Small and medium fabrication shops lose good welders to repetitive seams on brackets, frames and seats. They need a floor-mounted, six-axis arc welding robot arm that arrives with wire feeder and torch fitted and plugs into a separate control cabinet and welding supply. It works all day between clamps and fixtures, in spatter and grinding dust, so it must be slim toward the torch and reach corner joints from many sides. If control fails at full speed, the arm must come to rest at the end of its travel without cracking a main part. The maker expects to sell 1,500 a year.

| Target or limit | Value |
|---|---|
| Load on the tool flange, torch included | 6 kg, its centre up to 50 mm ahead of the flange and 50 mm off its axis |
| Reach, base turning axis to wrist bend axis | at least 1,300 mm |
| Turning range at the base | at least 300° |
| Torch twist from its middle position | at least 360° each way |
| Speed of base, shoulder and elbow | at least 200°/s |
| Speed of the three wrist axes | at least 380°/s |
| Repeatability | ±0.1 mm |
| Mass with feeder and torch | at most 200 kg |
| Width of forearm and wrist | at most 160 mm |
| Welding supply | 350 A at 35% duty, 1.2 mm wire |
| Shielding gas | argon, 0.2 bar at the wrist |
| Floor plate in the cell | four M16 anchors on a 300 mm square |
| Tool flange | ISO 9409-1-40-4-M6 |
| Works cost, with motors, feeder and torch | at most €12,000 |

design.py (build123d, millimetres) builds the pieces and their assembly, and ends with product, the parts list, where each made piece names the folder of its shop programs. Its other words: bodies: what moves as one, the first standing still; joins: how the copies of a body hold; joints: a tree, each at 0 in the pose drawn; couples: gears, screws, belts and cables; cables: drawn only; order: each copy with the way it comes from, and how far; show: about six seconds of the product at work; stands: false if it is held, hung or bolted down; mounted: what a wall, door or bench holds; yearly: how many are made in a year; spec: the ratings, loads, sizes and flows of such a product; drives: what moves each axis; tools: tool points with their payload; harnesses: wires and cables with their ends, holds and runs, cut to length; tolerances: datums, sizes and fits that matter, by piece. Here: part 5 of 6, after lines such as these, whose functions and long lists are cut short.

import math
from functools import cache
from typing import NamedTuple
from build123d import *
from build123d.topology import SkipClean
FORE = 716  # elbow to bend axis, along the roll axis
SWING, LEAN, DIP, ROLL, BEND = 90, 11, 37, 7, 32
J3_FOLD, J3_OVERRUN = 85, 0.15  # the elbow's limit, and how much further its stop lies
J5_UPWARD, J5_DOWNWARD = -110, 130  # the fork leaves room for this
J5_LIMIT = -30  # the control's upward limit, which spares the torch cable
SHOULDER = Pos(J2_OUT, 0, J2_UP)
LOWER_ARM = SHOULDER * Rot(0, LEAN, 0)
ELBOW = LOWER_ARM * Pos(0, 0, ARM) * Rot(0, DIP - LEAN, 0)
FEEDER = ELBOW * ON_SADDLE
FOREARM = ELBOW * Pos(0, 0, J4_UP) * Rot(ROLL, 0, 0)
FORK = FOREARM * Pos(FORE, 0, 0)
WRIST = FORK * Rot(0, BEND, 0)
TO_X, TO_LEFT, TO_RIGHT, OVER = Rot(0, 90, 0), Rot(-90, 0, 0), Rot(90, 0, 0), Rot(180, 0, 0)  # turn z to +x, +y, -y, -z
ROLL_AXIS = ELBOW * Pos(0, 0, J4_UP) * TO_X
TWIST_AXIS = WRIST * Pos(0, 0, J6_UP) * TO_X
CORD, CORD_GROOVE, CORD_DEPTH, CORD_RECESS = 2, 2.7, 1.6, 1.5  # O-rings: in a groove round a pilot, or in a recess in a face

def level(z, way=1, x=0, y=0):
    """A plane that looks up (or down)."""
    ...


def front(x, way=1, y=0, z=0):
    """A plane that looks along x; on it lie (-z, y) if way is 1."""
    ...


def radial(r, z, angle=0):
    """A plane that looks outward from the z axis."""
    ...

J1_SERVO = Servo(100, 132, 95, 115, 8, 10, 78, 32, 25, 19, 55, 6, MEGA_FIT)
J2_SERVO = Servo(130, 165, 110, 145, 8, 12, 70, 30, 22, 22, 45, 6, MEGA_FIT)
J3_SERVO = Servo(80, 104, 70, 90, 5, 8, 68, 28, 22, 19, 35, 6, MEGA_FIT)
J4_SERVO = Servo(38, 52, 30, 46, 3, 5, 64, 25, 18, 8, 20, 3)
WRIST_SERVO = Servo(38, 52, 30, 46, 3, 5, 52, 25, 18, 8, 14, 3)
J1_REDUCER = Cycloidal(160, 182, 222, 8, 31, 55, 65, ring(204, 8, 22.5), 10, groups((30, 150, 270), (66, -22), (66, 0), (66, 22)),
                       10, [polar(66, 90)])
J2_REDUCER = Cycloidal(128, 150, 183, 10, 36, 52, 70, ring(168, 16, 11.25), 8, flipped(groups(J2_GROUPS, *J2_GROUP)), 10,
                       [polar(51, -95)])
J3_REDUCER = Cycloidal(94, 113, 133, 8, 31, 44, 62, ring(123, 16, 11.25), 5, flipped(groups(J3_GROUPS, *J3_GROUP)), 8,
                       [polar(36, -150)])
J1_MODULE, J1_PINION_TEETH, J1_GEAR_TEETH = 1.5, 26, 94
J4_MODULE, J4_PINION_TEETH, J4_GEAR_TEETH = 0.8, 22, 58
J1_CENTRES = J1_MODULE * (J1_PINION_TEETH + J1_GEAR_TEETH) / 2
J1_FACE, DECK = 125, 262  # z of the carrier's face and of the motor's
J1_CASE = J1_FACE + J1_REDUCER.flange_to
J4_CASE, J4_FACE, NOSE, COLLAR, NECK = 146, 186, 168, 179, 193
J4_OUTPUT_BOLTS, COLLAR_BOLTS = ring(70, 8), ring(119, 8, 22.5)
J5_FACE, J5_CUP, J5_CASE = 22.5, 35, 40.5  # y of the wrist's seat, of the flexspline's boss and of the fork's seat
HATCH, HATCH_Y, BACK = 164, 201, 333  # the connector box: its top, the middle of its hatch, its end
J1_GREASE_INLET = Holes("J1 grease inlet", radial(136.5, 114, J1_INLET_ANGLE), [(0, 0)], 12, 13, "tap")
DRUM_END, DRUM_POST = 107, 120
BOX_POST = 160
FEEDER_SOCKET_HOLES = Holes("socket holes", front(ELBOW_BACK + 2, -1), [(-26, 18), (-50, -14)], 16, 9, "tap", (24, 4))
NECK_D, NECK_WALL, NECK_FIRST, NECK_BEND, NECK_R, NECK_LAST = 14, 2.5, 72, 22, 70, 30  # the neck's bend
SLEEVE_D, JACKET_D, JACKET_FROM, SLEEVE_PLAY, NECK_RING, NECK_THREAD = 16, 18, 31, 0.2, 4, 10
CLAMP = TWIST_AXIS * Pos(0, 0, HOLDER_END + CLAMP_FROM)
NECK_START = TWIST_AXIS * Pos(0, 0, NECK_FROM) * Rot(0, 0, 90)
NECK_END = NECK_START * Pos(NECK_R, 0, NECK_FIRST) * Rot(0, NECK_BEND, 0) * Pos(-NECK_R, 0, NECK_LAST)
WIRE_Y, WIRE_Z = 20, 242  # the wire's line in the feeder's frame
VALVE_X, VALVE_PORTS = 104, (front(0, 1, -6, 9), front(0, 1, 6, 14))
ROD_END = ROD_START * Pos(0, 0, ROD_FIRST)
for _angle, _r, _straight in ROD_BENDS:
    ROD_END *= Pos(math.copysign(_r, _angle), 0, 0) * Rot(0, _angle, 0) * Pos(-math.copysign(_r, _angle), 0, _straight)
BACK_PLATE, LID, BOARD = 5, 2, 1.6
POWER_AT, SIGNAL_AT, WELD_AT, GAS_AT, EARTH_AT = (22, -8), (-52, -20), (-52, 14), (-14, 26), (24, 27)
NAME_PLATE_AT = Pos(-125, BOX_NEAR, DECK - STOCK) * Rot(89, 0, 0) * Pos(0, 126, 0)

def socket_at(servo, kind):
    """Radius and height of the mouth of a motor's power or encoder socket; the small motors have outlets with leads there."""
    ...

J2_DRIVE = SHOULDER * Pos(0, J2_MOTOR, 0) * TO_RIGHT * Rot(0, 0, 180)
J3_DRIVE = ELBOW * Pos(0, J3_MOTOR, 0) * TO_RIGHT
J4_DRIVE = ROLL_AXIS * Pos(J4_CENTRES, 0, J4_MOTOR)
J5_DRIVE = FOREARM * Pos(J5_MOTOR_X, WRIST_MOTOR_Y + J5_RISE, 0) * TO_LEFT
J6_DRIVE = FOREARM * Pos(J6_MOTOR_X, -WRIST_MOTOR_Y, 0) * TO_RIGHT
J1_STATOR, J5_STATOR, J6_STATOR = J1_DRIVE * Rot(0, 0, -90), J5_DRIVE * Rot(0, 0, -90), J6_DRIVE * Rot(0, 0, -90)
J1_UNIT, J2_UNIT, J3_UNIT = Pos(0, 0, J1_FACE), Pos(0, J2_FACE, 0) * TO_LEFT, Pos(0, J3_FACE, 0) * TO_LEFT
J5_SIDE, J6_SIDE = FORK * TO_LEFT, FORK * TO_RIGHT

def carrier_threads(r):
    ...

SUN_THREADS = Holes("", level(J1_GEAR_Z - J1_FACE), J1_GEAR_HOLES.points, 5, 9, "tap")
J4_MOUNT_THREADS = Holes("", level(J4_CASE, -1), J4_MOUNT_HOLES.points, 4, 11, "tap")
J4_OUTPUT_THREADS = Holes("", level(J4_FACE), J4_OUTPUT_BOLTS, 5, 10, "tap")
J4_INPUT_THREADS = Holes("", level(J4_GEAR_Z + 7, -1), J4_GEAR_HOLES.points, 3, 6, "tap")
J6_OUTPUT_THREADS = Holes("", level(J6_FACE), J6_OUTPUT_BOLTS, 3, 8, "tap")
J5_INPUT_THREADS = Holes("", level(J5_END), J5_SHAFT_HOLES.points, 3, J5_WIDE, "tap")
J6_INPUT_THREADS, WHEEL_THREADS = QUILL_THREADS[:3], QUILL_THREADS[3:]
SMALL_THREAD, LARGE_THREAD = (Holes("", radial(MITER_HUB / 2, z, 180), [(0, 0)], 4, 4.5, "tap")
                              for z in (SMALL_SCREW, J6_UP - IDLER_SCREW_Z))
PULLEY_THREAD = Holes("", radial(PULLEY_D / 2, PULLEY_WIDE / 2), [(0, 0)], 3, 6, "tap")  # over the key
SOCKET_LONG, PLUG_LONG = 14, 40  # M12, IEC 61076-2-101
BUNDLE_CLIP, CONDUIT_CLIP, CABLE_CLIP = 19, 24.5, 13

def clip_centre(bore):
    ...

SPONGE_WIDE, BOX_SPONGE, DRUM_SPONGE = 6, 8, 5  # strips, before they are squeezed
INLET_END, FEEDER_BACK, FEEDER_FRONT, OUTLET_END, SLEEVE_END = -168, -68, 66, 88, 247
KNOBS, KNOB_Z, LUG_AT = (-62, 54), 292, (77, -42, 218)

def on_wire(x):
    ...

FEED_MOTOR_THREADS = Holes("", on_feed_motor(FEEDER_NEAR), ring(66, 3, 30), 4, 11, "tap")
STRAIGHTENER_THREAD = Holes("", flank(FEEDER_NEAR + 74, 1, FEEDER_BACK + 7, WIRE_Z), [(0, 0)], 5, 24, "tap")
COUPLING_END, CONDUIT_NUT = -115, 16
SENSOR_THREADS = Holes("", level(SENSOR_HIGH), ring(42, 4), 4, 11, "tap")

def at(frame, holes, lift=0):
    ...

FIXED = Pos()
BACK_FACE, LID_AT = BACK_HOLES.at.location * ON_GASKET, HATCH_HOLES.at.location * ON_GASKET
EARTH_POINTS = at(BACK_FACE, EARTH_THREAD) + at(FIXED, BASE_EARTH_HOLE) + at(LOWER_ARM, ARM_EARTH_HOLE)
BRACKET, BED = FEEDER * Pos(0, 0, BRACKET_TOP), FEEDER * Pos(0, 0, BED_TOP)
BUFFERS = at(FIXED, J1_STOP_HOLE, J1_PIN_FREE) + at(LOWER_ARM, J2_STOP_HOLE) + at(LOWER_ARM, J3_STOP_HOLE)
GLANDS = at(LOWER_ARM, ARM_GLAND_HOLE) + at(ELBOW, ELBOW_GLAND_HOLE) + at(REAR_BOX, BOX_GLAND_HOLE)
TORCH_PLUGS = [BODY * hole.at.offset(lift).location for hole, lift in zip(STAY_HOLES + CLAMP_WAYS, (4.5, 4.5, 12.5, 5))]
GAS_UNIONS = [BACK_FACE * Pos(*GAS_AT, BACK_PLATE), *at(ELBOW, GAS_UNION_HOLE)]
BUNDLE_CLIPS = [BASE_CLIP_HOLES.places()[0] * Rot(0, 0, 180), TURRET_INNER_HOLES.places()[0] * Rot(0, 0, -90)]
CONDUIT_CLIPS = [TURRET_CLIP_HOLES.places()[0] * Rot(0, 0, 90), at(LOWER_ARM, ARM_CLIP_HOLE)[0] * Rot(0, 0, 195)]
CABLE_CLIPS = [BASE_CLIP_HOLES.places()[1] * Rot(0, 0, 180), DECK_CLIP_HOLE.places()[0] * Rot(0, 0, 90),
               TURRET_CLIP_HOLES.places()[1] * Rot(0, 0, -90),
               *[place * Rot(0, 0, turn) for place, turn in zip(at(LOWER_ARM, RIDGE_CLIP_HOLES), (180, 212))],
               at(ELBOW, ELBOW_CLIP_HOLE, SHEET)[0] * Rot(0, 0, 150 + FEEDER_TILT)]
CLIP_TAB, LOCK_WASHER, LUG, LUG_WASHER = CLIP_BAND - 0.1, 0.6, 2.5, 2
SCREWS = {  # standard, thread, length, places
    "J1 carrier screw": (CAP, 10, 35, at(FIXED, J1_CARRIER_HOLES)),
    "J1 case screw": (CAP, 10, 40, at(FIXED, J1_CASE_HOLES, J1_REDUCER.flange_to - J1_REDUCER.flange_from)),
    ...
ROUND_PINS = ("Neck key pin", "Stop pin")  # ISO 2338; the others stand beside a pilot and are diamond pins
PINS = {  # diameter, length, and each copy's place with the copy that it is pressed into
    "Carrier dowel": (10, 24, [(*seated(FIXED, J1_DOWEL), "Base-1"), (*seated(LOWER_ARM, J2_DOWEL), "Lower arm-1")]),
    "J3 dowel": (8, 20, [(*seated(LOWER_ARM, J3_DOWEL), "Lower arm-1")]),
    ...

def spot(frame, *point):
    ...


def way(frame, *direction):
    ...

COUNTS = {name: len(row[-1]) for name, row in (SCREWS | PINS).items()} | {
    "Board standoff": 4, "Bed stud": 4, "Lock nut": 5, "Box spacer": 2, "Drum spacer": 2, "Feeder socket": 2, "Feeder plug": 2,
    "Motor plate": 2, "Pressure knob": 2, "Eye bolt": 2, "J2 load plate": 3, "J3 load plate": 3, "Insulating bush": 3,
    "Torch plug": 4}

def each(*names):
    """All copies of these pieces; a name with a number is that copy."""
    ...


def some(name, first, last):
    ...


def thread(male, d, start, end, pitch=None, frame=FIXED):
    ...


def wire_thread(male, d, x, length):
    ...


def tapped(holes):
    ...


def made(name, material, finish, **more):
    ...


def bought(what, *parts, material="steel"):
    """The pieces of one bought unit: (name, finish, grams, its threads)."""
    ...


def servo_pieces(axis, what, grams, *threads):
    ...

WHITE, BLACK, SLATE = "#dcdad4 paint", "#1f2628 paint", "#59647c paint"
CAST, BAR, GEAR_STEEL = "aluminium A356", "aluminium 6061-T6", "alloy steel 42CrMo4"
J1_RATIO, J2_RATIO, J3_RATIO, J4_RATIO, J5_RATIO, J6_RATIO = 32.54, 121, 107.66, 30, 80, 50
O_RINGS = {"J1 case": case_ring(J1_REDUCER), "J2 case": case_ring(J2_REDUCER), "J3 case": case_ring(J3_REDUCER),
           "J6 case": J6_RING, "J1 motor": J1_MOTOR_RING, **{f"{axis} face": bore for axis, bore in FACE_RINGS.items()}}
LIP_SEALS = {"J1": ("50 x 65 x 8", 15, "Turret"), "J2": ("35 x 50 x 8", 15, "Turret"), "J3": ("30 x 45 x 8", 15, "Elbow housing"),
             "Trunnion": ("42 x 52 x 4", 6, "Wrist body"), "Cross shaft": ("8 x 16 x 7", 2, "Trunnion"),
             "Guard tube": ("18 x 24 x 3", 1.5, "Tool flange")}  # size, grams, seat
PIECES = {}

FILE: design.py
for _pieces in (
        made("Base", "cast iron", BLACK), made("Turret", "cast iron", BLACK), made("Rear box", CAST, BLACK),
        made("Shoulder drum", CAST, SLATE),
        *[made(name, CAST, WHITE)
          for name in ("Lower arm", "Elbow housing", "Elbow cover", "Forearm", "J5 belt cover", "J6 belt cover", "Wrist body")],
        made("J4 motor mount", CAST, "aluminium"),
        *[made(name, GEAR_STEEL, "steel")
          for name in ("J1 centre gear", "J1 pinion", "J4 gear", "J4 pinion", "J5 input shaft", "J6 cross shaft", "J6 idler shaft")],
        *[made(name, "steel C45", "steel") for name in ("J5 housing", "J5 hub", "J6 quill")],
        made("J5 shim", "stainless steel 304", "steel"), made("J6 idler cap", BAR, "aluminium"),
        made("J1 stop pin", "structural steel S355", "zinc steel"), made("Base floor", "steel DC01", BLACK),
        made("J1 cable tube", "steel C45", "steel"), made("J4 flange", "steel C45", "zinc steel"),
        made("Trunnion", "steel C45", "steel"), made("J5 bearing cap", "steel C45", "steel"),
        made("Tool flange", "steel C45", "nickel"), made("J6 guard tube", "stainless steel 304", "steel"),
        made("J4 cable tube", BAR, "aluminium"),
        made("J1 tube liner", "acetal (POM)", "white plastic"), made("Cable bush", "acetal (POM)", "white plastic"),
        *[made(name, "wear steel 450 HB", "blackened steel") for name in ("J2 load plate", "J3 load plate")],
        *[made(f"{name} gasket", "rubber NBR", "black rubber") for name in ("Plate", "Lid", "Hatch", "Elbow", "J5 cover", "J6 cover")],
        made("Motor plate", "steel DC01", "zinc steel"), made("Connector plate", "mild steel S235", "zinc steel"),
        made("Battery lid", "steel DC01", BLACK), made("Plug hatch", "aluminium 5052-H32", WHITE),
        made("Rating plate", "aluminium 5052-H32", "aluminium"), made("Encoder board", "FR4", "green"),
        made("Feeder bracket", "steel DC01", WHITE), made("Conduit support", "steel DC01", WHITE),
        made("Feeder bed", "phenolic laminate", "#c4bdb0 plastic"),
        made("Rod holder", BAR, "black paint"), made("Support rod", "spring steel", "blackened steel"),
        made("Torch holder", BAR, "aluminium"), made("Torch body", "PPS-GF40", "black plastic"),
        made("Neck clamp", "brass C360", "brass"),
        made("Torch neck", "copper", "copper", threads=[thread(True, NECK_D, -NECK_THREAD, 0, 1, NECK_START.inverse() * NECK_END)]),
        bought("silicone-coated braided glass sleeving 14 x 1, 4 kV, 250 C", ("Neck sleeve", "#8c3a28 rubber", 7), material="silicone"),
        bought("stripwound stainless steel protective hose 16 x 18, blackened", ("Neck jacket", "blackened steel", 16),
               material="stainless steel 304"),
        bought("mica insulating ring 14 x 18 x 4, 500 C", ("Neck ring", "#c9c2b0 plastic", 0.9), material="ceramic"),
        bought("silicone blanking plug for an 8 mm hole, 250 C", ("Torch plug", "black rubber", 0.4), material="silicone"),
        made("Tip holder", "brass C360", "brass",
             threads=[thread(False, NECK_D, -10, 0, 1), thread(False, 6, 26, 16), thread(True, 18, 4, -10, 1)]),
        made("Contact tip", "copper", "copper", threads=[thread(True, 6, 24, 18)]),
        bought("torch nozzle insulator M18 x 1 / M22 x 1, glass-bonded mica, 400 C",
               ("Nozzle insulator", "#c9c2b0 plastic", 7, thread(False, 18, -10, 4, 1), thread(True, 22, 8, -4.5, 1)),
               material="ceramic"),
        made("Gas nozzle", "copper", "copper", threads=[thread(False, 22, -3, 10, 1)]),
        servo_pieces("J1", "AC servo motor 200 V 1000 W 3.18 N m, with oil seal, 24 V brake 8 N m and absolute encoder", 4500),
        servo_pieces("J2", "AC servo motor 200 V 1700 W 5.4 N m, 3000 rpm rated and 5000 at most, "
                           "with 24 V brake 14 N m and absolute encoder", 7000,
                     thread(False, 6, J2_SERVO.reach, J2_SERVO.reach - 15)),
        servo_pieces("J3", "AC servo motor 200 V 750 W 2.39 N m, with 24 V brake 3.8 N m and absolute encoder", 2900,
                     thread(False, 5, J3_SERVO.reach, J3_SERVO.reach - 15)),
        servo_pieces("J4", "AC servo motor 200 V 150 W 0.48 N m, with 24 V brake 0.48 N m and absolute encoder", 750),
        servo_pieces("Wrist", "AC servo motor 200 V 100 W 0.32 N m, with 24 V brake 0.38 N m and absolute encoder", 640),
        bought("hollow cycloidal reducer RV-50C, ratio 32.54",
               ("J1 reducer carrier", "steel", 8600, *tapped(carrier_threads(J1_REDUCER))),
               ("J1 reducer case", "blackened steel", 5100), ("J1 reducer sun", "steel", 900, *tapped(SUN_THREADS))),
        bought("cycloidal reducer RV-60N, ratio 121", ("J2 reducer carrier", "steel", 6000, *tapped(carrier_threads(J2_REDUCER))),
               ("J2 reducer case", "steel", 2900), ("J2 input gear", "steel", 250)),
        bought("cycloidal reducer RV-25N, ratio 107.66",
               ("J3 reducer carrier", "steel", 2500, *tapped(carrier_threads(J3_REDUCER))), ("J3 reducer case", "steel", 1300),
               ("J3 input gear", "steel", 160)),
        bought("hollow strain wave reducer SHF-25-30-2UH with crossed roller bearing",
               ("J4 reducer case", "steel", 800, *tapped(J4_MOUNT_THREADS)),
               ("J4 reducer output", "steel", 900, *tapped(J4_OUTPUT_THREADS)),
               ("J4 wave generator", "steel", 400, *tapped(J4_INPUT_THREADS))),
        bought("strain wave reducer CSD-20-80-2A-GR-BB, component set", ("J5 reducer case", "steel", 75),
               ("J5 reducer output", "steel", 20), ("J5 wave generator", "steel", 45, *tapped(J5_INPUT_THREADS))),
        bought("pair of case-hardened, ground Zerol miter gears, module 1, 20 teeth, 2 N m",
               *[(name, "steel", 22, *tapped(SMALL_THREAD)) for name in ("J6 cross gear", "J6 lower idler gear")]),
        bought("pair of case-hardened, ground Zerol miter gears, module 1, 30 teeth, 4 N m",
               ("J6 upper idler gear", "steel", 25, *tapped(LARGE_THREAD)),
               ("J6 miter wheel", "steel", 57, *[tapped(hole)[0] for hole in WHEEL_THREADS])),
        bought("hollow strain wave reducer SHG-17-50-2SH with crossed roller bearing", ("J6 reducer case", "steel", 370),
               ("J6 reducer output", "steel", 140, *tapped(J6_OUTPUT_THREADS)),
               ("J6 wave generator", "steel", 120, *[tapped(hole)[0] for hole in J6_INPUT_THREADS])),
        *[bought(f"ball bearing {what}", (f"{name} bearing inner", "steel", inner), (f"{name} bearing outer", "steel", outer))
          for name, what, inner, outer in (("J1 gear", "6819, 95 x 120 x 13", 100, 200), ("Support", "6808-2RS, 40 x 52 x 7", 12, 21),
                                           ("Miter", "6802, 15 x 24 x 5", 2.5, 4.5), ("Idler", "6800, 10 x 19 x 5", 2, 3.5),
                                           ("Wheel", "6805-2RZ, 25 x 37 x 7", 8, 14), ("Quill", "6705, 25 x 32 x 4", 2.5, 4.5))],
        {name: {"bought": what}
         for what, names in (("BEARING 688", ("Shaft bearing inner", "Shaft bearing outer")), ("STANDOFF M3x8", ("Board standoff",)),
                             ("STUD M5x16", ("Bed stud",)), ("ISO7040 M5", ("Lock nut",))) for name in names},
        {name: {"bought": f"ISO2338 {d}x{length}"} for name, (d, length, _) in PINS.items() if name in ROUND_PINS},
        *[bought(f"hardened diamond locating pin {d} x {length}", (name, "steel", round(0.005 * d * d * length, 1)))
          for name, (d, length, _) in PINS.items() if name not in ROUND_PINS],
        *[bought(f"radial shaft seal {size}", (f"{name} lip seal", "black rubber", grams), material="rubber NBR")
          for name, (size, grams, _) in LIP_SEALS.items()],
        *[bought(f"self-adhesive sponge rubber strip {SPONGE_WIDE} x {thick}", (name, "black rubber", grams), material="foam")
          for name, thick, grams in (("Box seal", BOX_SPONGE, 5), ("Drum seal", DRUM_SPONGE, 1))],
        bought("slit cable entry grommet for a 22 x 20 notch and 12.5 mm cable", ("Box grommet", "black rubber", 5), material="rubber NBR"),
        bought("shim ring DIN 988 8 x 14 x 0.5", ("Miter shim", "steel", 0.4)),
        bought("taper plug DIN 906 M12 x 1.5", ("Inlet plug", "zinc steel", 7, thread(True, 12, 0, -10))),
        bought("flanged timing pulley 3GT, 24 teeth, 8 mm bore with keyway", ("Pulley", "aluminium", 9, *tapped(PULLEY_THREAD)),
               material="aluminium"),
        bought("parallel key DIN 6885 A 3 x 3 x 8", ("Pulley key", "steel", 0.5)),
        {f"{place} O-ring": {"bought": f"ORING {bore:g}x{CORD}", "material": "rubber NBR"} for place, bore in O_RINGS.items()},
        bought("timing belt 420-3GT-6, 3 mm pitch", ("J5 belt", "black rubber", 6), material="rubber CR"),
        bought("timing belt 330-3GT-6, 3 mm pitch", ("J6 belt", "black rubber", 5), material="rubber CR"),
        bought("urethane buffer sleeve 30 x 19.5 x 20, 90 Shore A", ("Stop buffer", "#30343a plastic", 10), material="TPU"),
        bought("lifting eye bolt DIN 580 M10", ("Eye bolt", "zinc steel", 100, thread(True, 10, 0, -17))),
        *[bought(f"hexagonal spacer M5 x {length}, male and female",
                 (name, "zinc steel", round(0.42 * length), thread(True, 5, 0, -8), thread(False, 5, length, length - 12)))
          for name, length in (("Box spacer", BOX_POST), ("Drum spacer", DRUM_POST))],
        *[bought(f"rubber-lined P-clip {bore} mm", (name, "zinc steel", bore))
          for name, bore in (("Bundle clip", BUNDLE_CLIP), ("Conduit clip", CONDUIT_CLIP), ("Cable clip", CABLE_CLIP))],
        bought("conduit gland M32 x 1.5", ("Conduit gland", "black plastic", 25, thread(True, 32, 0, -10)), material="PA6"),
        bought("heavy-duty modular bulkhead socket, size 16B, 9 poles of 40 A, 36 of 10 A and earth, 250 V",
               ("Power socket", "grey paint", 300), material="aluminium"),
        bought("M23 panel socket, 17 poles", ("Signal socket", "nickel", 60, thread(True, 20, 0, -10)), material="brass"),
        bought("insulated welding current panel socket 350 A", ("Welding socket", "black plastic", 90, thread(True, 20, 0, -14)),
               material="brass"),
        bought("bulkhead gas union for 6 mm hose", ("Gas union", "nickel", 25, thread(True, 12, 0, -12)), material="brass"),
        bought("M12 panel socket, 4 poles, with leads",
               ("Feeder socket", "black plastic", 20, thread(True, 16, 0, -8),
                thread(False, 12, SOCKET_LONG, SOCKET_LONG - 9, 1)), material="brass"),
        bought("four-roll wire drive for 0.8 to 1.6 mm wire",
               ("Feeder case", "#77767a paint", 1700,
                *[thread(True, 8, KNOB_Z, KNOB_Z + 10, frame=Pos(x, WIRE_Y)) for x in KNOBS],
                *tapped(FEED_MOTOR_THREADS), *tapped(STRAIGHTENER_THREAD), wire_thread(False, 16, FEEDER_FRONT, -12)),
               material="aluminium"),
        bought("insulating flange for a wire feed motor", ("Feeder insulator", "#8c2438 plastic", 60), material="PA6"),
        bought("wire feed gear motor 24 V 65 W", ("Feeder motor", "#1c2422 paint", 1000)),
        bought("insulating bush for M4, 6 x 9", ("Insulating bush", "black plastic", 0.4), material="PPS-GF40"),
        bought("wire straightener with 12 mm spigot",
               ("Wire straightener", "#263232 paint", 350, wire_thread(False, 12, INLET_END, 12)), material="aluminium"),
        bought("torch adapter M16 with current terminal",
               ("Feeder outlet", "brass", 180, wire_thread(True, 16, FEEDER_FRONT, -10), wire_thread(False, 16, OUTLET_END, -14),
               thread(False, 8, 0, -12, frame=Pos(LUG_AT) * TO_RIGHT)), material="brass"),
        bought("serrated lock washer DIN 6798 A 5.3", ("Earth lock washer", "zinc steel", 0.3)),
        bought("conical lock washer DIN 6796 8", ("Lug lock washer", "zinc steel", 3)),
        bought("knurled knob M8", ("Pressure knob", "black plastic", 15, thread(False, 8, 0, 14)), material="PA6"),
        bought("M12 cable plug, 4 poles", ("Feeder plug", "black plastic", 15, thread(True, 12, 0, -8, 1)), material="brass"),
        bought("torch cable plug 350 A with bend sleeve", ("Torch cable plug", "#b01e38 plastic", 160, thread(True, 16, 0, -12)),
               material="brass"),
        bought("wire conduit coupling M12", ("Conduit nut", "blackened steel", 12, thread(False, 12, -8, 0)),
               ("Conduit coupling", "black plastic", 70, thread(True, 12, 0, 10), thread(True, 12, COUPLING_END - 8, COUPLING_END)),
               material="brass"),
        bought("solenoid gas valve 24 V 5 W", ("Gas valve", "#55555c paint", 150), material="brass"),
        bought("twin clamp clip for 8 mm rod and 18 mm cable", ("Cable guide", "aluminium", 25), material="aluminium"),
        bought("torch shock sensor with normally closed contact, 24 V",
               ("Shock sensor", "#9a908c paint", 480, *tapped(SENSOR_THREADS)), material="aluminium"),
        bought("insulated torch cable end 350 A with flange, two signal contact rings and 14 mm power pin",
               ("Torch cable end", "black plastic", 210), material="brass"),
        bought("insulated in-line rotary welding current connector 350 A for a 14 mm pin, gas-tight, with a two-way signal slip ring",
               ("Rotary connector", "brass", 110), material="brass"),
        {name: {"bought": f"{standard} M{d}x{length}"} for name, (standard, d, length, _) in SCREWS.items()}):
    PIECES |= _pieces


def motor(axis, copy=1, rotor=True):
    return [f"{axis} {part}-{copy}" for part in ("motor stator", "brake", "encoder", "motor rotor")[:3 + rotor]]


def pins_in(*seats):
    """The dowels that are pressed into these pieces."""
    return [f"{name}-{k}" for name, (*_, rows) in PINS.items() for k, (_, seat) in enumerate(rows, 1) if seat in each(*seats)]


BODIES = {
    "base": ["Base-1"],
    "turret": each("Turret", "J1 reducer case", "J1 case O-ring", "J1 case screw", "J1 lip seal", "J1 gear bearing outer",
                   "J1 motor O-ring", *motor("J1", rotor=False), "J1 motor screw", "Rear box", "Box seal", "Box spacer", "Box screw",
                   "Rating plate", "Eye bolt", "J2 reducer case", "J2 case O-ring", "J2 case screw", "J2 lip seal",
                   *motor("J2", rotor=False), "J2 motor screw", "Shoulder drum", "Drum seal", "Box grommet", "Conduit gland-3",
                   "Drum spacer", "Drum screw", *some("Grease plug", 1, 2), "Bundle clip-2", "Conduit clip-1", "Cable clip-2",
                   "Cable clip-3", "Clip screw-2", "Clip screw-3", "Clip screw-6", "Clip screw-7"),
    "J1 sun": each("J1 reducer sun", "J1 centre gear", "J1 gear screw", "J1 gear bearing inner"),
    "J1 rotor": each("J1 motor rotor", "J1 pinion", "J1 pinion screw"),
    "J2 rotor": each("J2 motor rotor", "J2 input gear", "J2 input screw"),
    "lower arm": each("Lower arm", "J2 reducer carrier", "J2 face O-ring", "J2 load plate", "J2 carrier screw", "J3 reducer carrier",
                      "J3 face O-ring", "J3 load plate", "J3 carrier screw", *pins_in("Lower arm"), *some("Stop buffer", 2, 3),
                      *some("Grease plug", 3, 4), "Conduit gland-1", "Conduit clip-2", "Earth lock washer-3", "Earth screw-3",
                      *some("Cable clip", 4, 5), "Clip screw-4", *some("Clip screw", 8, 9)),
    "J3 rotor": each("J3 motor rotor", "J3 input gear", "J3 input screw"),
    "elbow": each("Elbow housing", "J3 reducer case", "J3 case O-ring", "J3 case screw", "J3 lip seal", *motor("J3", rotor=False),
                  "J3 motor screw", "Elbow cover", "Elbow gasket", "Elbow cover screw",
                  "Feeder socket", "Feeder plug", "Gas union-2", "Grease plug-5", "Blanking plug", "Conduit gland-2",
                  "J4 reducer case", "J4 case screw", "J4 motor mount", "J4 mount screw", "J4 cable tube",
                  *motor("J4", rotor=False), "J4 motor screw",
                  "Feeder bracket", "Bracket screw with thread lock", "Bed stud", "Feeder bed", "Lock nut", "Conduit support",
                  "Support screw", "Feeder case", "Feeder insulator", "Feeder motor", "Insulating bush", "Feed motor screw",
                  "Wire straightener", "Straightener screw", "Feeder outlet", "Pressure knob", "Feeder screw", "Lug lock washer",
                  "Lug screw", "Torch cable plug", "Conduit coupling", "Conduit nut", *some("Cable clip", 6, 7), "Elbow clip screw",
                  "Support clip screw", "Gas valve", "Valve screw", "Rod holder", "Rod holder screw", "Rod screw", "Support rod",
                  "Cable guide"),
    "J4 input": each("J4 wave generator", "J4 gear", "J4 gear screw"),
    "J4 rotor": each("J4 motor rotor", "J4 pinion", "J4 pinion screw"),
    "forearm": each("Forearm", "J4 reducer output", "J4 flange", "J4 dowel", "J4 output screw", "Collar screw",
                    *motor("Wrist", 1, False), *motor("Wrist", 2, False), "Motor plate", "Wrist motor screw",
                    "Tension screw", "J5 belt", "J6 belt", "J5 belt cover", "J6 belt cover", "J5 cover gasket", "J6 cover gasket",
                    "Belt cover screw", "Plug hatch", "Hatch gasket", "Hatch screw", "J5 reducer case", "J5 bearing cap",
                    "J5 housing", "J5 shim", "J5 case screw", "Trunnion", "Trunnion screw", "Cross shaft lip seal",
                    "Support bearing inner-1", "Support bearing outer-2", "Shaft bearing outer-1", "Shaft bearing outer-3"),
    "J5 input": each("J5 wave generator", "J5 input shaft", "J5 input screw", *some("Shaft bearing inner", 2, 3), "Pulley key-1",
                     "Pulley-2", "Pulley screw-2"),
    "J5 rotor": each("Wrist motor rotor-1", "Pulley-1", "Pulley screw-1"),
    "wrist": each("Wrist body", "J5 reducer output", "J5 hub", "J5 dowel", "J5 output screw", "Support bearing outer-1",
                  "Support bearing inner-2", "Trunnion lip seal", "Shaft bearing outer-2", *some("Miter bearing outer", 1, 2),
                  "Idler bearing outer", "Wheel bearing outer", "J6 idler cap", "Idler cap screw", "J6 reducer case",
                  "J6 case O-ring", "J6 case screw", "Oil plug", "J6 guard tube", "Torch cable end", "Bush screw with thread lock"),
    "J6 input": each("J6 wave generator", "J6 quill", "J6 miter wheel", "Quill screw", "Wheel bearing inner", "Quill bearing inner"),
    "J6 idler": each("J6 idler shaft", "J6 lower idler gear", "J6 upper idler gear", *some("Miter screw", 2, 3), "Miter shim-2",
                     "Miter bearing inner-2", "Idler bearing inner"),
    "J6 cross shaft": each("J6 cross shaft", "J6 cross gear", "Miter screw-1", "Miter shim-1", "Miter bearing inner-1",
                           "Shaft bearing inner-1", "Pulley key-2", "Pulley-4", "Pulley screw-4"),
    "J6 rotor": each("Wrist motor rotor-2", "Pulley-3", "Pulley screw-3"),
    "flange": each("Tool flange", "J6 reducer output", "Quill bearing outer", "Guard tube lip seal", "Cable bush", "Flange screw",
                   "Shock sensor", "Sensor screw", "Rotary connector", "Torch holder", "Torch body", "Torch screw", "Neck clamp",
                   "Stay screw", "Neck screw", "Torch plug", *pins_in("Tool flange", "Torch holder", "Neck clamp"), "Torch neck",
                   "Neck sleeve", "Neck jacket", "Neck ring", "Tip holder", "Contact tip", "Nozzle insulator", "Gas nozzle")}


def hinge(name, on, moves, frame, limits=None):
    """About the z axis of a frame."""
    return {"name": name, "type": "hinge", "on": on, "moves": moves, "at": spot(frame, 0, 0, 0), "axis": way(frame, 0, 0, 1),
            **({"range": limits} if limits else {})}


JOINTS = [
    hinge("J1", "base", "turret", Pos(0, 0, J1_CASE - 20), [-170 - SWING, 170 - SWING]),
    hinge("J2", "turret", "lower arm", SHOULDER * J2_UNIT * Pos(0, 0, 35), [-90 - LEAN, 155 - LEAN]),
    hinge("J3", "lower arm", "elbow", ELBOW * J3_UNIT * Pos(0, 0, 35), [-180 - DIP + LEAN, J3_FOLD - DIP + LEAN]),
    hinge("J4", "elbow", "forearm", ROLL_AXIS * Pos(0, 0, 163), [-190 - ROLL, 190 - ROLL]),
    hinge("J5", "forearm", "wrist", J5_SIDE, [J5_LIMIT - BEND, J5_DOWNWARD - BEND]),
    hinge("J6", "wrist", "flange", TWIST_AXIS * Pos(0, 0, 85), [-400, 400]),
    hinge("J1 sun", "turret", "J1 sun", Pos(0, 0, J1_CASE)), hinge("J1 rotor", "turret", "J1 rotor", Pos(-J1_CENTRES, 0, DECK)),
    hinge("J2 rotor", "turret", "J2 rotor", J2_DRIVE * OVER), hinge("J3 rotor", "elbow", "J3 rotor", J3_DRIVE * OVER),
    hinge("J4 input", "elbow", "J4 input", ROLL_AXIS * Pos(0, 0, J4_CASE)), hinge("J4 rotor", "elbow", "J4 rotor", J4_DRIVE),
    hinge("J5 input", "forearm", "J5 input", J5_SIDE * Pos(0, 0, J5_CASE)), hinge("J5 rotor", "forearm", "J5 rotor", J5_DRIVE),
    hinge("J6 input", "wrist", "J6 input", TWIST_AXIS), hinge("J6 cross shaft", "wrist", "J6 cross shaft", J6_SIDE),
    hinge("J6 idler", "wrist", "J6 idler", WRIST), hinge("J6 rotor", "forearm", "J6 rotor", J6_DRIVE)]

COUPLES = [
    {"follows": "J1 sun", "drive": "J1", "ratio": -J1_RATIO, "between": ["J1 reducer sun-1", "J1 reducer carrier-1"],
     "unit": True},
    {"follows": "J1 rotor", "drive": "J1 sun", "ratio": -J1_GEAR_TEETH / J1_PINION_TEETH,
     "between": ["J1 pinion-1", "J1 centre gear-1"]},
    {"follows": "J2 rotor", "drive": "J2", "ratio": J2_RATIO, "between": ["J2 input gear-1", "J2 reducer carrier-1"],
     "unit": True},
    {"follows": "J3 rotor", "drive": "J3", "ratio": -J3_RATIO, "between": ["J3 input gear-1", "J3 reducer carrier-1"],
     "unit": True},
    {"follows": "J4 input", "drive": "J4", "ratio": -J4_RATIO, "between": ["J4 wave generator-1", "J4 reducer output-1"],
     "unit": True},
    {"follows": "J4 rotor", "drive": "J4 input", "ratio": -J4_GEAR_TEETH / J4_PINION_TEETH,
     "between": ["J4 pinion-1", "J4 gear-1"]},
    {"follows": "J5 input", "drive": "J5", "ratio": -J5_RATIO, "between": ["J5 wave generator-1", "J5 reducer output-1"],
     "unit": True},
    {"follows": "J5 rotor", "drive": "J5 input", "between": ["Pulley-1", "Pulley-2"], "belt": "J5 belt-1"},
    {"follows": "J6 input", "drive": "J6", "ratio": -J6_RATIO, "between": ["J6 wave generator-1", "J6 reducer output-1"],
     "unit": True},
    {"follows": "J6 idler", "drive": "J6 input", "ratio": 1, "between": ["J6 upper idler gear-1", "J6 miter wheel-1"]},
    {"follows": "J6 cross shaft", "drive": "J6 idler", "ratio": 1, "between": ["J6 cross gear-1", "J6 lower idler gear-1"]},
    # The cross shaft also goes round with the wrist, so the J6 motor makes up for each turn of J5;
    # this couple leaves that share out
    {"follows": "J6 rotor", "drive": "J6 cross shaft", "between": ["Pulley-3", "Pulley-4"], "belt": "J6 belt-1"}]

# Lip seals, round pins, keys, studs and standoffs bring their own oversize or clinch ring and are drawn at the hole's size
JOINS = [[a, b, "press"] for a, b in (
    ("J1 cable tube-1", "Base-1"), ("J1 tube liner-1", "J1 cable tube-1"), ("J4 cable tube-1", "J4 motor mount-1"),
    ("J6 guard tube-1", "Wrist body-1"), ("Cable bush-1", "Tool flange-1"),
    *[(f"{name} lip seal-1", f"{seat}-1") for name, (*_, seat) in LIP_SEALS.items()],
    ("J1 gear bearing inner-1", "J1 centre gear-1"), ("Support bearing outer-1", "Wrist body-1"), ("Support bearing inner-2", "J5 hub-1"),
    *[(copy, "J6 cross shaft-1") for copy in ("Shaft bearing inner-1", "Pulley key-2")],
    *[(copy, "J5 input shaft-1") for copy in each(*some("Shaft bearing inner", 2, 3), "Pulley key-1")],
    ("Miter bearing inner-1", "J6 cross gear-1"), ("Miter bearing inner-2", "J6 lower idler gear-1"),
    ("Idler bearing inner-1", "J6 idler shaft-1"), ("Wheel bearing inner-1", "J6 miter wheel-1"),
    ("Quill bearing inner-1", "J6 wave generator-1"), *[(copy, "Torch body-1") for copy in each("Torch plug")],
    *[(f"{name}-{k}", seat) for name, (*_, rows) in PINS.items() for k, (_, seat) in enumerate(rows, 1)],
    *zip(some("Stop buffer", 1, 3), each("J1 stop pin", "Stop pin")),
    *[(copy, "Feeder bracket-1") for copy in each("Bed stud")],
    *[(copy, "Battery lid-1") for copy in each("Board standoff")])] + [
    ["Rating plate-1", "Rear box-1", "glue"], ["Box seal-1", "Rear box-1", "glue"], ["Drum seal-1", "Shoulder drum-1", "glue"],
    ["J1 stop pin-1", "Base-1", "glue"], ["Cable guide-1", "Support rod-1", "clamp"],
    ["Neck clamp-1", "Torch neck-1", "clamp"], ["Neck clamp-1", "Rotary connector-1", "clamp"]]


def put(direction, travel, *names):
    return {"put": each(*names), "from": direction, "travel": travel}


def fasten(name, first=1, last=None):
    """Screws go in along their own axes."""
    _, d, length, places = SCREWS[name]
    return put(way(places[first - 1], 0, 0, 1), length + 2 * d, *some(name, first, last or len(places)))


def group(name, first, *then):
    return {"group": name, "steps": [{"put": each(*first)}, *then]}


def clip(name, places, k, screw_number):
    return [put(way(places[k - 1], 0, 0, 1), 30, f"{name}-{k}"), fasten("Clip screw", screw_number, screw_number)]


def singly(name):
    """Screws that each go in from a side of their own."""
    return [fasten(name, k, k) for k in range(1, COUNTS[name] + 1)]


def pinned(name, k=1):
    _, length, rows = PINS[name]
    return put(way(rows[k - 1][0], 0, 0, 1), length + 10, f"{name}-{k}")


def stop(k):
    """The pin and the sleeve of axis k."""
    out = way(BUFFERS[k - 1], 0, 0, 1)
    return [put(out, 55, each("J1 stop pin", "Stop pin")[k - 1]), put(out, 30, f"Stop buffer-{k}")]


def earthed(k):
    return [put(way(EARTH_POINTS[k - 1], 0, 0, 1), 20, f"Earth lock washer-{k}"), fasten("Earth screw", k, k)]


def bearing(name, k=1):
    return [f"{name} bearing {part}-{k}" for part in ("inner", "outer")]


def belt_drive(axis, k, side):
    """The motor goes in on its plate; then both pulleys go on with the belt round them, and the plate tensions it."""
    return [group(f"{axis} motor", motor("Wrist", k), put(side, 30, f"Motor plate-{k}"), fasten("Wrist motor screw", 4 * k - 3, 4 * k)),
            put(side, 120, f"@{axis} motor"), fasten("Tension screw", 2 * k - 1, 2 * k), put(ASTERN, 10, f"Pulley key-{k}"),
            group(f"{axis} belt", [f"Pulley-{2 * k}"], put(side, 20, f"{axis} belt"), put(side, 20, f"Pulley-{2 * k - 1}")),
            put(side, 30, f"@{axis} belt"), *[fasten("Pulley screw", n, n) for n in (2 * k - 1, 2 * k)]]


UP, DOWN, FAR, NEAR = [0, 0, 1], [0, 0, -1], [0, 1, 0], [0, -1, 0]
AHEAD, ASTERN, ELBOW_UP = way(ELBOW, 1, 0, 0), way(ELBOW, -1, 0, 0), way(ELBOW, 0, 0, 1)
J5_WAY, J6_WAY, TOOL_WAY, CABLE_WAY = way(FORK, 0, 1, 0), way(FORK, 0, -1, 0), way(WRIST, 1, 0, 0), way(WRIST, -1, 0, 0)
FEEDER_UP, TIP_WAY, WRIST_UP, WRIST_DOWN = way(FEEDER, 0, 0, 1), way(NECK_END, 0, 0, 1), way(WRIST, 0, 0, 1), way(WRIST, 0, 0, -1)
ORDER = [
    # The base is bolted to a turn-over stand until its floor is in
    {"put": ["Base-1"]}, put(DOWN, 280, "J1 cable tube"), put(DOWN, 290, "J1 tube liner"), pinned("Carrier dowel"),
    group("J1 gear", ["J1 centre gear"], put(UP, 30, *bearing("J1 gear"))),
    group("J1 reducer", ["J1 reducer case", "J1 reducer carrier", "J1 reducer sun"], put(UP, 30, "J1 case O-ring"),
          put(UP, 30, "@J1 gear"), put(UP, 50, "J1 gear screw")),
    group("turret", ["Turret"], put(DOWN, 100, "J1 lip seal"), put(DOWN, 100, "@J1 reducer"), fasten("J1 case screw"),
          put(UP, 40, "Eye bolt")),
    put(UP, 160, "J1 face O-ring"), put(UP, 200, "@turret"), fasten("J1 carrier screw"), *stop(1),
    group("J2 reducer", ["J2 reducer case", "J2 reducer carrier"], put(FAR, 30, "J2 case O-ring")),
    put(NEAR, 100, "@J2 reducer"), fasten("J2 case screw"), put(FAR, 130, "J2 lip seal"),
    group("J2 motor", motor("J2"), put(NEAR, 60, "J2 input gear"), fasten("J2 input screw")), put(FAR, 220, "@J2 motor"),
    fasten("J2 motor screw"),
    group("lower arm", ["Lower arm"], pinned("Carrier dowel", 2), pinned("J3 dowel"), *stop(2), *stop(3),
          put(FAR, 40, "J2 face O-ring", "J3 face O-ring"), put(NEAR, 40, "Conduit gland-1")),
    put(NEAR, 120, "@lower arm"), put(NEAR, 50, "J2 load plate"), fasten("J2 carrier screw"),
    group("J3 reducer", ["J3 reducer case", "J3 reducer carrier"], put(FAR, 30, "J3 case O-ring")),
    group("J3 motor", motor("J3"), put(NEAR, 60, "J3 input gear"), fasten("J3 input screw")),
    group("J4 motor", motor("J4"), put(AHEAD, 30, "J4 pinion"), fasten("J4 pinion screw")),
    group("J4 cartridge", ["J4 reducer case", "J4 reducer output", "J4 wave generator"], put(ASTERN, 30, "J4 gear"),
          fasten("J4 gear screw"), put(ASTERN, 50, "J4 motor mount"),
          fasten("J4 mount screw"), put(ASTERN, 100, "J4 cable tube"), put(ASTERN, 40, "@J4 motor"), fasten("J4 motor screw")),
    group("J4 flange", ["J4 flange"], pinned("J4 dowel"), pinned("J4 dowel", 2)),
    group("elbow", ["Elbow housing"], put(NEAR, 60, "@J3 reducer"), fasten("J3 case screw"), put(FAR, 140, "J3 lip seal"),
          put(FAR, 220, "@J3 motor"), fasten("J3 motor screw"),
          put(AHEAD, 180, "@J4 cartridge"), fasten("J4 case screw"), put(AHEAD, 40, "@J4 flange"),
          fasten("J4 output screw"), put(NEAR, 40, "Conduit gland-2"), fasten("Blanking plug"),
          put(ASTERN, 30, "Feeder socket", "Gas union-2")),
    put(FAR, 100, "@elbow"), put(NEAR, 30, "J3 load plate"), fasten("J3 carrier screw"),
    put(AHEAD, 60, "Forearm"),
    *[{"put": [copy], "path": [[32 * v for v in AHEAD], [30 * v for v in way(FOREARM * TO_X, *point, 0)]]}
      for copy, point in zip(each("Collar screw"), COLLAR_BOLTS)],
    group("lower idler gear", ["J6 lower idler gear"], put(WRIST_DOWN, 20, *bearing("Miter", 2))),
    group("idler", ["J6 idler shaft"], put(WRIST_UP, 30, *bearing("Idler")), put(WRIST_DOWN, 30, "@lower idler gear"),
          fasten("Miter screw", 2, 2)),
    # The upper idler gear goes in along the twist axis, and down onto its shaft
    group("wrist", ["Wrist body"], pinned("J5 dowel"), put(WRIST_DOWN, 80, "@idler"), put(WRIST_DOWN, 30, "J6 idler cap"),
          fasten("Idler cap screw"),
          *[{"put": [copy], "path": [[14.3 * v for v in WRIST_UP], [100 * v for v in TOOL_WAY]]}
            for copy in ("Miter shim-2", "J6 upper idler gear-1")],
          put(CABLE_WAY, 30, "Miter screw-3"), fasten("Oil plug", 3, 3), put(TOOL_WAY, 110, "J6 guard tube")),
    put(AHEAD, 120, "@wrist"),
    group("J5 hub", ["J5 hub"], put(J5_WAY, 20, *bearing("Support", 2))), put(J5_WAY, 50, "@J5 hub"),
    put(J5_WAY, 30, "J5 shim"), put(J5_WAY, 50, "J5 housing"), put(J5_WAY, 30, "J5 reducer case"),
    put(J5_WAY, 40, "J5 reducer output"), put(J5_WAY, 50, "J5 output screw"),
    group("J5 shaft", ["J5 input shaft"], put(J6_WAY, 30, "J5 wave generator"), fasten("J5 input screw"),
          put(J6_WAY, 20, *bearing("Shaft", 2)), put(J5_WAY, 30, *bearing("Shaft", 3))),
    put(J5_WAY, 40, "@J5 shaft"), put(J5_WAY, 30, "J5 bearing cap"), fasten("J5 case screw"),
    group("cross gear", ["J6 cross gear"], put(J6_WAY, 20, *bearing("Miter", 1))),
    group("cross shaft", ["J6 cross shaft"], put(J6_WAY, 40, *bearing("Shaft", 1)), put(J5_WAY, 30, "Miter shim-1"),
          put(J5_WAY, 30, "@cross gear"), fasten("Miter screw", 1, 1)),
    put(J6_WAY, 90, "@cross shaft"), put(J6_WAY, 60, *bearing("Support")), put(J6_WAY, 60, "Trunnion lip seal"),
    put(J6_WAY, 60, "Trunnion"), fasten("Trunnion screw"), put(J6_WAY, 30, "Cross shaft lip seal"),
    group("quill", ["J6 miter wheel"], put(TOOL_WAY, 30, *bearing("Wheel")), put(TOOL_WAY, 30, "J6 quill"), *singly("Quill screw")[3:]),
    group("J6 reducer", ["J6 reducer case", "J6 reducer output", "J6 wave generator"], put(CABLE_WAY, 40, "J6 case O-ring"),
          put(TOOL_WAY, 20, *bearing("Quill")), put(CABLE_WAY, 30, "@quill"), *singly("Quill screw")[:3]),
    put(TOOL_WAY, 110, "@J6 reducer"), fasten("J6 case screw"),
    group("tool flange", ["Tool flange"], put(CABLE_WAY, 20, "Guard tube lip seal"), put(TOOL_WAY, 20, "Cable bush"),
          pinned("J6 dowel"), pinned("Flange pin")),
    put(TOOL_WAY, 40, "@tool flange"), fasten("Flange screw"),
    fasten("Oil plug", 1, 2), *belt_drive("J5", 1, J5_WAY), *belt_drive("J6", 2, J6_WAY),
    group("connector plate", ["Connector plate"], put(FAR, 30, "Power socket", "Signal socket", "Welding socket", "Gas union-1"),
          fasten("Socket screw"), *earthed(1)),
    group("battery lid", ["Battery lid"], put(UP, 20, "Board standoff"), put(DOWN, 20, "Encoder board"), fasten("Board screw")),
    # The main harness and the welding cable are drawn in while the column is open; then their clips are closed
    put(FAR, 20, "Plate gasket"), *earthed(2), *earthed(3), put(FAR, 50, "@connector plate"), fasten("Plate screw"),
    {"put": ["Bundle clip-1"], "path": [[0, 0, 30], [0, 20, 0], [0, 0, HATCH]]}, fasten("Clip screw", 1, 1),
    *clip("Bundle clip", BUNDLE_CLIPS, 2, 2), *[step for k in (1, 2) for step in clip("Conduit clip", CONDUIT_CLIPS, k, k + 2)],
    *[step for k in range(1, 6) for step in clip("Cable clip", CABLE_CLIPS, k, k + 4)],
    put(DOWN, 30, "Base floor"), fasten("Floor screw"),
    group("J1 motor", motor("J1"), put(DOWN, 50, "J1 pinion"), fasten("J1 pinion screw")), put(UP, 30, "J1 motor O-ring"),
    put(UP, 260, "@J1 motor"), fasten("J1 motor screw"),
    put(UP, 20, "Lid gasket"), put(UP, 50, "@battery lid"), fasten("Lid screw"),
    group("rear box", ["Rear box"], put([1, 0, 0], 20, "Box seal")),
    put(UP, 30, "Box spacer"), put(UP, 30, "Box grommet"), put(UP, 200, "@rear box"), fasten("Box screw"),
    put(DOWN, 40, "Conduit gland-3"),
    put(way(NAME_PLATE_AT, 0, 0, 1), 30, "Rating plate"),
    group("drum", ["Shoulder drum"], put([-1, 0, 0], 20, "Drum seal")), put(FAR, 30, "Drum spacer"), put(FAR, 150, "@drum"),
    fasten("Drum screw"),
    put(FAR, 50, "Elbow gasket"), put(FAR, 50, "Elbow cover"), fasten("Elbow cover screw"),
    put(J5_WAY, 30, "Hatch gasket"), put(J5_WAY, 30, "Plug hatch"), fasten("Hatch screw"),
    put(J5_WAY, 30, "J5 cover gasket"), put(J5_WAY, 30, "J5 belt cover"), fasten("Belt cover screw", 1, 4),
    put(J6_WAY, 30, "J6 cover gasket"), put(J6_WAY, 30, "J6 belt cover"), fasten("Belt cover screw", 5, 8),
    put(way(J1_GREASE_INLET.at.location, 0, 0, 1), 30, "Inlet plug"), *singly("Grease plug"),
    group("bracket", ["Feeder bracket"], put(way(FEEDER, 0, 0, -1), 40, "Bed stud")), put(FEEDER_UP, 60, "@bracket"),
    fasten("Bracket screw with thread lock", 1, 3), fasten("Bracket screw with thread lock", 4, 6),
    put(FEEDER_UP, 30, "Feeder bed"), put(FEEDER_UP, 20, *some("Lock nut", 1, 4)),
    put(FEEDER_UP, 30, "Conduit support"), fasten("Support screw"),
    group("feeder", ["Feeder case"], put(way(FEEDER, 1, 0, 0), 80, "Feeder outlet"), put(NEAR, 20, "Feeder insulator"),
          put(NEAR, 20, "Feeder motor"), put(NEAR, 60, "Insulating bush"), put(NEAR, 80, "Feed motor screw"),
          put(FEEDER_UP, 30, "Pressure knob")),
    put(FEEDER_UP, 100, "@feeder"), fasten("Feeder screw"),
    {"put": ["Wire straightener-1"], "path": [[15 * v for v in way(FEEDER, -1, 0, 0)], [90 * v for v in NEAR]]},
    fasten("Straightener screw"),
    put(way(FEEDER, 1, 0, 0), 60, "Gas valve"), fasten("Valve screw"), put(ELBOW_UP, 30, "Rod holder"),
    fasten("Rod holder screw"),
    put(AHEAD, 40, "Support rod"), fasten("Rod screw"), put(way(ROD_END, 0, 0, 1), 40, "Cable guide"),
    put(way(FEEDER, -1, 0, 0), 140, "Conduit coupling"), put(way(FEEDER, -1, 0, 0), 50, "Cable clip-7"),
    put(way(FEEDER, -1, 0, 0), 20, "Conduit nut"),
    fasten("Support clip screw"), put(FAR, 20, "Lock nut-5"), put(way(FEEDER, 1, 0, 0), 30, "Torch cable plug"),
    put(NEAR, 20, "Lug lock washer"), fasten("Lug screw"), put(NEAR, 30, "Cable clip-6"), fasten("Elbow clip screw"),
    put(ASTERN, 20, "Feeder plug"),
    put(TOOL_WAY, 20, "Shock sensor"), put(TOOL_WAY, 80, "Sensor screw"),
    put(CABLE_WAY, 270, "Torch cable end"), fasten("Bush screw with thread lock"), put(TOOL_WAY, 60, "Rotary connector"),
    group("torch holder", ["Torch holder"], pinned("Torch dowel"), pinned("Torch dowel", 2)), put(TOOL_WAY, 130, "@torch holder"),
    group("neck clamp", ["Neck clamp"], pinned("Neck key pin")),
    group("torch body", ["Torch body"], put(CABLE_WAY, 70, "@neck clamp"),
          *[put(way(TORCH_PLUGS[k - 1], 0, 0, 1), 30, f"Stay screw-{k}") for k in (1, 2)]),
    group("neck", ["Torch neck"], {"put": ["Neck sleeve-1"], "along": "Torch neck-1"},
          {"put": ["Neck jacket-1"], "along": "Neck sleeve-1"}, put(TIP_WAY, 20, "Neck ring"), put(TIP_WAY, 20, "Tip holder")),
    put(TOOL_WAY, 90, "@torch body"), fasten("Torch screw"), put(TOOL_WAY, 60, "@neck"), put(way(CLAMP, 0, -1, 0), 45, "Neck screw"),
    *[put(way(place, 0, 0, 1), 30, copy) for place, copy in zip(TORCH_PLUGS, each("Torch plug"))], put(TIP_WAY, 20, "Contact tip"),
    group("nozzle", ["Nozzle insulator"], put(TIP_WAY, 30, "Gas nozzle")), put(TIP_WAY, 70, "@nozzle")]

# Supply: the controller and the welding source stand in a cabinet of their own and are left out; all wiring ends at the base's sockets.
#   3 x 200 V from six amplifiers, 6.6 / 10.2 / 4.1 / 1.6 / 2 x 1.1 A     power socket, main harness, motors J1 to J6
#     and three times that for half a second                              J1 to J3 on 40 A poles and Mega-Fit plugs
#   24 V from six brake outputs, 0.8 / 0.8 / 0.4 / 3 x 0.3 A              power socket, main harness, brakes J1 to J6
#   24 V 2.7 A feeder drive, 24 V 0.2 A valve output, 24 V stop input     power socket, main harness, feeder sockets; the shock sensor's contact cuts the drives
#   5 V 0.45 A and six RS-485 pairs                                       signal socket, encoder board, main harness, encoders J1 to J6
#   FG, the screens' drain wires, earthed in the controller               signal socket's pin 17, encoder board, each plug's last pin
#   3.6 V 0.2 mA from the lithium cell                                    encoder board, main harness, encoders J1 to J6
#   welding current, 350 A at 35% or 210 A without end                    welding socket, welding cable, feeder, torch cable; back by the fixture's own lead
#   shield gas                                                            gas union, main harness, feeder harness, valve, torch cable
def clipped(name, places, k, bore, screw):
    return {"by": f"{name}-{k}", "at": spot(places[k - 1], *clip_centre(bore)), "along": way(places[k - 1], 0, 1, 0), "after": screw}


def along(frame, point, direction, **how):
    return {"at": spot(frame, *point), "along": way(frame, *direction), **how}


def end(on, by, frame, z=0, out=1, **more):
    """A wire end on the z axis of a frame."""
    return {"on": on, "by": by, "at": spot(frame, 0, 0, z), "out": way(frame, 0, 0, out), "row": way(frame, 0, 1, 0), **more}


def pins(frame, points, z):
    return {str(k + 1): spot(frame, u, v, z) for k, (u, v) in enumerate(points)}


def lead(k, kind):
    """The lead of a small motor, which leaves its outlet sideways."""
    copy, servo, frame, out = SMALL_MOTORS[k]
    r, z = socket_at(servo, kind)
    return {"on": copy.format("brake" if kind == "power" else kind), "by": "lead",
            "at": spot(frame, *(Vector(r - 1, 0, z) + Vector(out).normalized() * 4.5)), "out": way(frame, *out),
            "row": way(frame, 0, 0, 1), "pitch": 1.2}


def earth(k, out):
    return {"on": f"Earth screw-{k}", "by": "ring M5", "at": spot(EARTH_POINTS[k - 1], 0, 0, LOCK_WASHER), "out": out,
            "row": way(EARTH_POINTS[k - 1], 0, 0, 1)}


MOTOR_PLUG, ENCODER_PLUG, HATCH_PLUGS = "Micro-Fit 2x3", "DF11 2x4", FORE - 234
PLUG_PAIRS = {  # behind the elbow cover and under the forearm's hatch
    "motors": ("Micro-Fit 2x6", "elbow", front(78, 1, 32, 40)), "encoders": ("DF11 2x7", "elbow", front(78, 1, 32, 26)),
    "J4 motor": (MOTOR_PLUG, "elbow", level(14, -1, -52, 32)), "J4 encoder": (ENCODER_PLUG, "elbow", level(18, -1, -68, 32)),
    "feed": ("Micro-Fit 2x2", "elbow", front(62, 1, 10, 44)), "shock": ("Micro-Fit 2x1", "elbow", front(62, 1, 12, 54)),
    "J5 motor": (MOTOR_PLUG, "forearm", front(HATCH_PLUGS, -1, 6, 12)),
    "J5 encoder": (ENCODER_PLUG, "forearm", front(HATCH_PLUGS, -1, -8, 12)),
    "J6 motor": (MOTOR_PLUG, "forearm", front(HATCH_PLUGS, -1, -8, -12)),
    "J6 encoder": (ENCODER_PLUG, "forearm", front(HATCH_PLUGS, -1, 6, -12))}


def inline(name, side, harness):
    """One half of a plug pair, which mates with the other harness."""
    by, body, plane = PLUG_PAIRS[name]
    frame = {"elbow": ELBOW, "forearm": FOREARM}[body]
    return {name: {"by": by, "at": spot(frame, *plane.origin), "out": way(frame, *(plane.z_dir * side)), "row": way(frame, 0, 1, 0),
                   "mates": f"{harness}.{name}", "body": body, "fitted_in_place": True, "keyed": "by numbered sleeves"}}


def pigtail(name, mate, after, unit, via, cover=None, **cores):
    """A unit's own lead, up to its plug."""
    return {"name": f"{name} lead", "after": after, "ends": inline(name, -1, mate) | {"unit": unit},
            "runs": [{"via": [name, *via, "unit"], **({"cover": cover} if cover else {})}], **cores}


def path(frame, *points):
    return [spot(frame, *point) for point in points]


def base_loop(side):
    """Harness and welding cable each go half round J1 on the base's floor, on a side of their own, and then rise into its tube."""
    return [[side * x, y, z] for x, y, z in ((50, 114, 24), (102, 54, 15), (115, 0, 15), (104, -50, 15), (68, -88, 20), (26, -72, 38),
                                             (12, -28, 66), (10, 0, 112))]


MOTOR_AMPS = [(6.6, 0.8), (10.2, 0.8), (4.1, 0.4), (1.6, 0.3), (1.1, 0.3), (1.1, 0.3)]  # phase, brake
MOTOR_WIRES = {1: ("AWG16", "AWG16"), 2: ("AWG14", "AWG16"), 3: ("AWG16", "AWG16")}
HOSE = {"kind": "black PU hose 6x4", "d": 6}


def motor_wires(k, start, start_pin, finish, finish_pin=0):
    """Three phases, earth and brake of axis k; the pins follow those given."""
    (amps, brake_amps), (phase, brake) = MOTOR_AMPS[k - 1], MOTOR_WIRES.get(k, ("AWG22", "AWG24"))
    cores = [(f"U{k}", f"{phase} red", amps), (f"V{k}", f"{phase} white", amps), (f"W{k}", f"{phase} black", amps),
             ("PE", f"{phase} green-yellow", 0),
             (f"BRAKE{k}+", f"{brake} yellow", brake_amps), (f"BRAKE{k}-", f"{brake} blue", brake_amps)]
    return [[net, f"{start}.{start_pin + n}", f"{finish}.{finish_pin + n}", f"{wire} flex PTFE 600 V", load]
            for n, (net, wire, load) in enumerate(cores, 1)]


def encoder_cable(k, start, start_pin, finish, finish_pin=0):
    cores = [("+5V", "red", 0.07), ("GND", "black", 0.07), ("VBAT", "orange", 0.001), ("GND", "brown", 0.001),
             (f"SD{k}P", "blue", 0.02), (f"SD{k}N", "violet", 0.02), ("FG", "grey", 0)]  # FG is the screen's sleeved drain wire
    return {"kind": "7x0.08 screened robot cable, twisted pairs and drain wire", "d": 4.3, "from": start, "to": finish,
            "cores": [[net, str(start_pin + n), str(finish_pin + n), colour, load]
                      for n, (net, colour, load) in enumerate(cores, 1)]}


def feed_wires(start, start_pin, finish):
    cores = [("FEED+", "AWG20 red", 2.7), ("FEED-", "AWG20 black", 2.7), ("VALVE+", "AWG24 orange", 0.2), ("VALVE-", "AWG24 grey", 0.2)]
    return [[net, f"{start}.{start_pin + n}", f"{finish}.{n}", f"{wire} flex PTFE", load] for n, (net, wire, load) in enumerate(cores, 1)]


def shock_wires(start, start_pin, finish):
    return [[f"SHOCK{n}", f"{start}.{start_pin + n}", f"{finish}.{n}", f"AWG24 {colour} flex PTFE", 0.01]
            for n, colour in ((1, "violet"), (2, "brown"))]


POWER_SOCKET, SIGNAL_SOCKET, WELD_SOCKET = (BACK_FACE * Pos(*place, BACK_PLATE) for place in (POWER_AT, SIGNAL_AT, WELD_AT))
FEEDER_SOCKETS, VALVE = at(ELBOW, FEEDER_SOCKET_HOLES), BED * Pos(VALVE_X, WIRE_Y, 0)
TORCH_PLUG = FEEDER * on_wire(OUTLET_END).location
ARM_MOTORS = {1: (J1_STATOR, J1_SERVO), 2: (J2_DRIVE, J2_SERVO), 3: (J3_DRIVE, J3_SERVO)}
SMALL_MOTORS = {4: ("J4 {}-1", J4_SERVO, J4_DRIVE, (0.45, 0.6, -0.7)),  # with the way of their leads
                5: ("Wrist {}-1", WRIST_SERVO, J5_STATOR, (0.1, -1, 0.5)), 6: ("Wrist {}-2", WRIST_SERVO, J6_STATOR, (0.3, -1, 0.3))}
# The runs through J1 and J4 are clipped untwisted with the axis in the middle of its travel, and greased.
# Under J1, harness and welding cable each lie in a half loop on a side of their own, which flexes as the turret swings
MAIN_HARNESS = {
    "name": "Main", "after": "Plate gasket-1",
    "ends": {"phases": end("Power socket-1", "ferrule", POWER_SOCKET * Pos(-20, 0), -10, -1, amps=40,
                           pins=pins(POWER_SOCKET, [(12 * (k // 3) - 32, 9 * (k % 3 - 1)) for k in range(9)], -10)),
             "power": end("Power socket-1", "ferrule", POWER_SOCKET * Pos(18, 0), -10, -1, amps=10,
                          pins=pins(POWER_SOCKET, [(6 * (k // 6) + 3, 4.4 * (k % 6 - 2.5)) for k in range(36)] + [(39, 0)], -10)),
             "plate earth": earth(1, [1, 0, 0]), "base earth": earth(2, [-0.5, 0, 0.87]), "arm earth": earth(3, way(LOWER_ARM, 0, -0.6, 1)),
             "gas in": end("Gas union-1", "fitting", GAS_UNIONS[0], -12, -1),
             "gas out": end("Gas union-2", "fitting", GAS_UNIONS[1], -12, -1),
             **{f"b{k}": {"board": "Encoder board-1", "ref": f"J{k + 1}", "keyed": "by numbered sleeves"} for k in range(1, 7)},
             **{f"{letter}{k}": end(f"J{k} {part}-1", plug, frame * radial(*socket_at(servo, kind)).location,
                                    keyed="by the branch's length", after="J1 motor screw-4")
                for k, (frame, servo) in ARM_MOTORS.items()
                for letter, part, plug, kind in (("m", "brake", "Mega-Fit 2x3", "power"), ("e", "encoder", "JST PH 7", "encoder"))},
             **inline("motors", 1, "Wrist"), **inline("encoders", 1, "Wrist"),
             **{name: inline(name, 1, f"{name} lead")[name] for name in ("J4 motor", "J4 encoder", "feed", "shock")}},
    "holds": {"socket split": along(FIXED, (20, 268, 52), (0, 1, 0.35)),
              "base split": along(FIXED, (18, 222, 36), (0, 1, 0.3)),
              "base": clipped("Bundle clip", BUNDLE_CLIPS, 1, BUNDLE_CLIP, "Clip screw-1"),
              "column": clipped("Bundle clip", BUNDLE_CLIPS, 2, BUNDLE_CLIP, "Clip screw-2"),
              "turret split": along(FIXED, (0, -8, 378), (-0.2, -0.05, 1)),
              "spout": along(GLANDS[2], (0, 0, 5), (0, 0, 1), by="Conduit gland-3", after="Conduit gland-3"),
              "turret": clipped("Conduit clip", CONDUIT_CLIPS, 1, CONDUIT_CLIP, "Clip screw-3"),
              "shoulder": clipped("Conduit clip", CONDUIT_CLIPS, 2, CONDUIT_CLIP, "Clip screw-4"),
              "arm gland": along(GLANDS[0], (0, 0, 5), (0, 0, 1), by="Conduit gland-1"),
              "elbow gland": along(GLANDS[1], (0, 0, 5), (0, 0, 1), by="Conduit gland-2"),
              "elbow split": along(ELBOW, (127, -14, 17), (-0.2, 1, 0.15))},
